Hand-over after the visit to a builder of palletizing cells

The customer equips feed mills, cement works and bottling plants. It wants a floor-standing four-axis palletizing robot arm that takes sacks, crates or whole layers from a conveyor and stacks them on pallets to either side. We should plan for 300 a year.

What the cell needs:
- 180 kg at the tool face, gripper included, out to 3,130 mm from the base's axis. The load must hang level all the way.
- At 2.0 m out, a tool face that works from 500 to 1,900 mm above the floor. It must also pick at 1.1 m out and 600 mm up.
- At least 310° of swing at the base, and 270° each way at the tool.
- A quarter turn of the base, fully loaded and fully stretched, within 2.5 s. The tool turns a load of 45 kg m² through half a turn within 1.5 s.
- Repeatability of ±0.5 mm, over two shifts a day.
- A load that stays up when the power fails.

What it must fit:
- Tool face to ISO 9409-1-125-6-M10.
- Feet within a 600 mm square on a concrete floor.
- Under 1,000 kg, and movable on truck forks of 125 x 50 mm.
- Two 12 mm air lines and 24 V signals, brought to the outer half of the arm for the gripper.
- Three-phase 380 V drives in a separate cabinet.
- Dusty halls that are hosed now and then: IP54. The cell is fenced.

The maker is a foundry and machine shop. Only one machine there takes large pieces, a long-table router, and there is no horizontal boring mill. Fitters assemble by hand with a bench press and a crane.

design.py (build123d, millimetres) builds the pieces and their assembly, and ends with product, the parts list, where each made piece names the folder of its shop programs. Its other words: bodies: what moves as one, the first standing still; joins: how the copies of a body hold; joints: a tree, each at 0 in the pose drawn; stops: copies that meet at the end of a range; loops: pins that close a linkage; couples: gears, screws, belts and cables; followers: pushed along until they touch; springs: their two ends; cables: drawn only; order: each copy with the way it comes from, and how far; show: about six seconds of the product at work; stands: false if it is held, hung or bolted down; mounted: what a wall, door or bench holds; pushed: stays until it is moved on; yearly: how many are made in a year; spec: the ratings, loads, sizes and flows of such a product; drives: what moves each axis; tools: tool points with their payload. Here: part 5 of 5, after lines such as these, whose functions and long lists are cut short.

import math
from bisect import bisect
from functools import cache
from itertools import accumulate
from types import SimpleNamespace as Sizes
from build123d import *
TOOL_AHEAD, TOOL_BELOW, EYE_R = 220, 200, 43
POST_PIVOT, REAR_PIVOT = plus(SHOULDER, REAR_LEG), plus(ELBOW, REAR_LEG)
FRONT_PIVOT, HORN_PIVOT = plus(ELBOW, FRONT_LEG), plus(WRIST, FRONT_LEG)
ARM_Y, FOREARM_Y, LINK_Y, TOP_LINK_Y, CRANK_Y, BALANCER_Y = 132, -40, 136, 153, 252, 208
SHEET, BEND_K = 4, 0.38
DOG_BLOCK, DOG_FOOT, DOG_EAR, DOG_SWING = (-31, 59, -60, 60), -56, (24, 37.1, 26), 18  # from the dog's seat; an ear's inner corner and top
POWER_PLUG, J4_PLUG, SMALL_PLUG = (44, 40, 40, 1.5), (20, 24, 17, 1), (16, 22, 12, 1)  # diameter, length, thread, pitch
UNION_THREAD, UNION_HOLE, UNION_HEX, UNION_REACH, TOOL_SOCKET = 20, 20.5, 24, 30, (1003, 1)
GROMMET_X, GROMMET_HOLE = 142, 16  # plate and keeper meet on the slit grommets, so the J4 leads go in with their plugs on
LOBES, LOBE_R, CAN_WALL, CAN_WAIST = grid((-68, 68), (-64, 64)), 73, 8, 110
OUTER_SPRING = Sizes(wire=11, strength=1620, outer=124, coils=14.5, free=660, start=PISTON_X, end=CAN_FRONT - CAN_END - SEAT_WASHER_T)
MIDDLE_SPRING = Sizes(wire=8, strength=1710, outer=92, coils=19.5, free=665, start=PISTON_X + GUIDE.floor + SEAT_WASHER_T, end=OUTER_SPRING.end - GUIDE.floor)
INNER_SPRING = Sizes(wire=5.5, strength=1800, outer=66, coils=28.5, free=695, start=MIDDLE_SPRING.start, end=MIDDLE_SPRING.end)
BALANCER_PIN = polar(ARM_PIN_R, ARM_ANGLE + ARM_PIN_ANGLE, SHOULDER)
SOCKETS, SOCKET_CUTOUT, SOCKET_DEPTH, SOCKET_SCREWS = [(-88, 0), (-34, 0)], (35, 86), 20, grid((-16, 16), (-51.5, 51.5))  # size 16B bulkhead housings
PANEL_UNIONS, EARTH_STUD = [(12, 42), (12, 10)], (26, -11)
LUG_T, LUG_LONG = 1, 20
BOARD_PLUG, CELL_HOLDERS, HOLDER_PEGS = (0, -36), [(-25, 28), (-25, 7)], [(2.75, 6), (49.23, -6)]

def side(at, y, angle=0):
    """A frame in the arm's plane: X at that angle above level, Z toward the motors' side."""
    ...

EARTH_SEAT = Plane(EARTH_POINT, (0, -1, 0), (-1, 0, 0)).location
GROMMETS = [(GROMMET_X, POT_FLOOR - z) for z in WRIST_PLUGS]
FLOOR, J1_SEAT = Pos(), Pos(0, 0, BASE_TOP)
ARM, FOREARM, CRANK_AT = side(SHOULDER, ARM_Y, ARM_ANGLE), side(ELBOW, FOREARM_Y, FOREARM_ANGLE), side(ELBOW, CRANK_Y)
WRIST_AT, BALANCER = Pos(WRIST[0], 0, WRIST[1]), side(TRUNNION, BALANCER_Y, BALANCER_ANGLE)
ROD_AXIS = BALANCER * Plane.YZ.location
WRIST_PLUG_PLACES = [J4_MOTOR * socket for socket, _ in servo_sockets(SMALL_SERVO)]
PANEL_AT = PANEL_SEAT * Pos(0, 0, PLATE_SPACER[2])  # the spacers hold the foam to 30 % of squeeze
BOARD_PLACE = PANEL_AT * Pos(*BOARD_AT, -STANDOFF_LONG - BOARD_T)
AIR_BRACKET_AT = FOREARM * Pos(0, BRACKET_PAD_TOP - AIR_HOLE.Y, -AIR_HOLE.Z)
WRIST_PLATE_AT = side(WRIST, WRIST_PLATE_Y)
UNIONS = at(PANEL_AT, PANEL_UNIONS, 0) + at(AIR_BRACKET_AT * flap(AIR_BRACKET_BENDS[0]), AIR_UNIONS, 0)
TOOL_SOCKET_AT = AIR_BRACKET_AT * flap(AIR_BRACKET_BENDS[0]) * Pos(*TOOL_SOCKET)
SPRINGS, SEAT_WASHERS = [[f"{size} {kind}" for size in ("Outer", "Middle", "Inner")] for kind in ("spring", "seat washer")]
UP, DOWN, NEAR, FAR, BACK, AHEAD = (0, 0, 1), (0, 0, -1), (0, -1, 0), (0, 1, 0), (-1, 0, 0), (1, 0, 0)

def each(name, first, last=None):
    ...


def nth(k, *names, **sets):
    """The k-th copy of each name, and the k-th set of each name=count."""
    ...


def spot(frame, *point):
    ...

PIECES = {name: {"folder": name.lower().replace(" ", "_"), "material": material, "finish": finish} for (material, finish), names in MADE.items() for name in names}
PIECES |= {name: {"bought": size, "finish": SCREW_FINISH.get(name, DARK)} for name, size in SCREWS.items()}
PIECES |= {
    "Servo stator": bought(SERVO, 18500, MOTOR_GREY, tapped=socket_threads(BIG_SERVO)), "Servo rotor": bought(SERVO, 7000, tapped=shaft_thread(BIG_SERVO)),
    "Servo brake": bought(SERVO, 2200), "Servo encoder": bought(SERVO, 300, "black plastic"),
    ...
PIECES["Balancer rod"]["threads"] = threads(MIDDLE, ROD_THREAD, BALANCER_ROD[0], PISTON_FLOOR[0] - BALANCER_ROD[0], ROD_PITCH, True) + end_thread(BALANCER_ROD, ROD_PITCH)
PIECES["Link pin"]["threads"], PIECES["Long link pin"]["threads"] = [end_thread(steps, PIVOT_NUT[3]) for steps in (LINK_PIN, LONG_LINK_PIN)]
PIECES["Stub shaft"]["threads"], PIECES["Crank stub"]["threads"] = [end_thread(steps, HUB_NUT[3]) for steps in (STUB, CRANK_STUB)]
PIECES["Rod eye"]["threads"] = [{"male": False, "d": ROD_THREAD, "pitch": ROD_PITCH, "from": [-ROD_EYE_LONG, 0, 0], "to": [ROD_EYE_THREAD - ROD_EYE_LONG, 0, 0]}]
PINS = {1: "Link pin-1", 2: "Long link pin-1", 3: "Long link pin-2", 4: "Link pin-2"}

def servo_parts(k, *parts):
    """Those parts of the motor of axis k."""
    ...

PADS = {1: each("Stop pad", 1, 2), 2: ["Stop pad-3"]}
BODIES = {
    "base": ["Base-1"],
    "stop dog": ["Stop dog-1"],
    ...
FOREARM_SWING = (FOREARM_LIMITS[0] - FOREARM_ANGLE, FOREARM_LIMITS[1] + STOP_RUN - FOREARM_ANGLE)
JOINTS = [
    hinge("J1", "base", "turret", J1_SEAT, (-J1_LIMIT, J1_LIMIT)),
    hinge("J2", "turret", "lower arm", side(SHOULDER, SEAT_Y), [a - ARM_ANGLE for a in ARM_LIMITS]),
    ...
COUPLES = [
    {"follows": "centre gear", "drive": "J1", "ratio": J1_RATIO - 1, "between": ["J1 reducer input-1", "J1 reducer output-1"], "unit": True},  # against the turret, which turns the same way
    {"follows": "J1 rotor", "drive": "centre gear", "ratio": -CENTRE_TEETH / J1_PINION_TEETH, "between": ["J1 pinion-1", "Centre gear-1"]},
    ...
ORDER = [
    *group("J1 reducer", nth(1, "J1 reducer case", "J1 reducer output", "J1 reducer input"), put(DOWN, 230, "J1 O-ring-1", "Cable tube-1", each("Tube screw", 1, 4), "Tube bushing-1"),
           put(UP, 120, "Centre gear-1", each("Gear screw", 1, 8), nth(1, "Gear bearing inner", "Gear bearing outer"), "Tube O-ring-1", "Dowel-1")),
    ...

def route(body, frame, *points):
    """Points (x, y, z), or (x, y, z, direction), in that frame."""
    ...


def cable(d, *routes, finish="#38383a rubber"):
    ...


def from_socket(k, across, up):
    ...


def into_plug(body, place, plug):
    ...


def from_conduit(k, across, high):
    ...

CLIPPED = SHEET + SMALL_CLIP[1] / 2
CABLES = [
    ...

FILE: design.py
    # J4: along the forearm, in a loop past the wrist pivot, through the grommets
    *[cable(d, from_conduit(0, s, -5), route("forearm", FOREARM, (190, 96 + s, 98), (330, 32 + s, 104), (620, -12 + s, 108)),
            route("forearm", AIR_BRACKET_AT, (1060, -24 + s, 57, AHEAD), (1176, -20 + s, CLIPPED, AHEAD), (1222, -20 + s, CLIPPED, AHEAD)),
            route("wrist", WRIST_PLATE_AT, (0, 4 + s, 22, (1, 0.1, 0)), (58, 2 + s, CLIPPED, AHEAD), (92, 2 + s, CLIPPED, AHEAD), (GROMMET_X - 22, z, 30), (GROMMET_X, z, SHEET + 2, DOWN)), into_plug("wrist", place, plug))
      for d, s, (_, z), place, plug in zip((8, 7), (4, -4), GROMMETS, WRIST_PLUG_PLACES, (J4_PLUG, SMALL_PLUG))],
    # Air to the forearm's unions
    *[cable(12, from_conduit(1, 0, s), route("forearm", FOREARM, (185, 96, 86 + s), (330, 32, 84 + s), (620, -12, 84 + s), (880, -20, 88 + s)), route("forearm", union, (0, 0, -UNION_REACH, UP)))
      for union, s in zip(UNIONS[2:], (6, -6))],
    # Tool signals to the socket beside them
    cable(8, from_conduit(1, 8, 0), route("forearm", FOREARM, (188, 96, 108), (330, 32, 114), (620, -12, 118), (880, -10, 124)), route("forearm", TOOL_SOCKET_AT, (0, 0, -UNION_REACH, UP))),
    # Backup cells and earth
    cable(5, route("base", BOARD_PLACE, (*BOARD_PLUG, 7, UP)), route("base", PANEL_AT, (58, -35, -6, BACK), (30, -35, -26), (0, -35, -46, BACK), (SOCKETS[1][0] + 8, -36, -SOCKET_DEPTH, UP))),
    cable(4, from_socket(0, 10, -38), route("base", PANEL_AT, (-50, -46, -58), (-15, -26, -56), (-11, EARTH_STUD[1], -22), (EARTH_STUD[0] - LUG_LONG, EARTH_STUD[1], -3.2, AHEAD)), finish="green plastic"),
    # The base's earth lead lies in a bight, which follows the plate out
    cable(4, from_socket(0, -10, -38), route("base", FLOOR, (-300, 76, 36), (-215, 62, 30, AHEAD), (-188, 35, 30, NEAR), (-215, 8, 30, BACK), (-312, 8, 33, BACK)),
          route("base", EARTH_SEAT, (-LUG_LONG, 0, 3.2, AHEAD)), finish="green plastic"),
]

product = {
    "name": "Four-axis palletizing robot, 180 kg",
    "yearly": 300,
    "pieces": PIECES,
    "bodies": BODIES,
    "joins": [
        *[[f"Pocket strap-{k}", f"Fork pocket-{(k + 1) // 2}", "weld"] for k in range(1, 5)],  # fillet welds
        *[[f"Spring seat-{k}", "Spring plate-1", "weld"] for k in range(1, 5)],  # plug welds inside the rings
        *[[pad, f"Stop block-{k}", "glue"] for k, pads in PADS.items() for pad in pads],
        *[[copy, host, "press"] for host, copies in {
            "Turret-1": each("Motor seal", 1, 2) + each("Post dowel", 1, 2) + ["Stop peg-1", "Zero pin-1"], "Centre gear-1": ["Gear bearing inner-1"], "Wrist body-1": ["J4 seal-1", PINS[4]],
            "Forearm peg-1": ["Peg sleeve-2"], "Forearm-1": ["Motor seal-3", "Forearm peg-1"] + nth(2, "Hub seal", Hub_bearing_cup=2), "Bell crank-1": nth(1, "Hub seal", Hub_bearing_cup=2) + [PINS[2], PINS[3]],
            "Rear link-1": nth(1, Pivot_seal=2, Pivot_bearing_cup=4), "Top link-1": nth(2, Pivot_seal=2, Pivot_bearing_cup=4),
            "Link post-1": [PINS[1]], "J1 reducer output-1": ["Dowel-1"], "Arm reducer output-1": ["Dowel-2"], "Arm reducer output-2": ["Dowel-3"], "J4 reducer output-1": ["Flange dowel-1"],
            "Balancer housing-1": nth(1, "Rod bush", Trunnion_bush=2, Trunnion_seal=2), "Rod bush-1": ["Rod wiper-1"], "Rod eye-1": ["Rod bearing outer-1"], "Spring plate-1": ["Piston hub-1"],
            "Cable tube-1": nth(1, "Harness grommet", "Tube bushing")}.items() for copy in copies],
    ],
    "joints": JOINTS,
    "stops": [{"joint": "dog pivot", "at": way * DOG_SWING, "between": ["Stop dog-1", "Dog block-1"]} for way in (-1, 1)]
    + [{"joint": "front pivot", "at": FOREARM_SWING[1], "between": ["Peg sleeve-2", "Top link-1"]}],  # those of J1 to J3 lie beyond the controller's ranges
    "loops": [{"between": pair, "at": spot(side(pivot, y), 0, 0, 0), "axis": NEAR} for pair, pivot, y in
              ((["rear link", "crank"], REAR_PIVOT, LINK_Y), (["top link", "wrist"], HORN_PIVOT, TOP_LINK_Y), (["balancer rod", "lower arm"], BALANCER_PIN, BALANCER_Y))],
    "couples": COUPLES,
    "followers": [{"joint": "dog pivot", "between": ["Stop dog-1", "Peg sleeve-1"], "pushed": True}],
    "springs": [{"copy": f"{name}-{k}", "from": ["balancer rod", spot(ROD_AXIS, *lobe, size.start)], "to": ["balancer", spot(ROD_AXIS, *lobe, size.end)]}
                for name, size in zip(SPRINGS, (OUTER_SPRING, MIDDLE_SPRING, INNER_SPRING)) for k, lobe in enumerate(LOBES, 1)],
    # J2's main bearing bears 11000 N m (22000 in an emergency stop). At full reach it carries 7200 standing, 9700 with J1's rated torque and 13600 with its peak.
    # So with 180 kg the controller holds J1 to 4700 N m at full reach (90 degrees in 1.9 s), 6100 at 2.9 m (1.5 s) and 6800 within 2.5 m; the peak is for an emergency stop.
    "drives": [
        {"joint": "J1", "by": servo_parts(1, "stator", "rotor"), "rated": 3100, "peak": 7800, "speed": 135, "brake": True},
        {"joint": "J2", "by": servo_parts(2, "stator", "rotor"), "rated": 4900, "peak": 12000, "speed": 130, "brake": True},
        {"joint": "J3", "by": servo_parts(3, "stator", "rotor"), "rated": 4390, "peak": 12000, "speed": 130, "brake": True},
        {"joint": "J4", "by": servo_parts(4, "stator", "rotor"), "rated": 385, "peak": 1000, "speed": 300, "brake": True},
    ],
    "tools": [{"on": "Tool flange-1", "at": spot(WRIST_AT, TOOL_AHEAD, 0, -TOOL_BELOW), "payload_kg": 180}],
    "cables": CABLES,
    "order": ORDER,
    "show": [
        {"move": {"J1": -45, "J2": -42, "J3": -22}, "seconds": 1.4},
        {"move": {"J2": -20, "J3": -8}, "seconds": 0.9},
        {"move": {"J1": 60, "J4": 180}, "seconds": 1.4},
        {"move": {"J2": -66, "J3": 14}, "seconds": 1.1},
        {"move": {"J2": -25, "J3": 5}, "seconds": 0.9},
        {"move": {"J1": 0, "J2": 0, "J3": 0, "J4": 0}, "seconds": 1.3},
    ],
    "stands": False,
    "mounted": ["Base-1"],  # anchored inside a fenced cell, whose guard keeps hands from the linkage
    "spec": {"grams": 845000, "ip": 54, "mates": [["Tool flange-1", "PCD 125"]], "loads": [{"on": "Tool flange-1", "newtons": 1770, "way": DOWN}]},
}
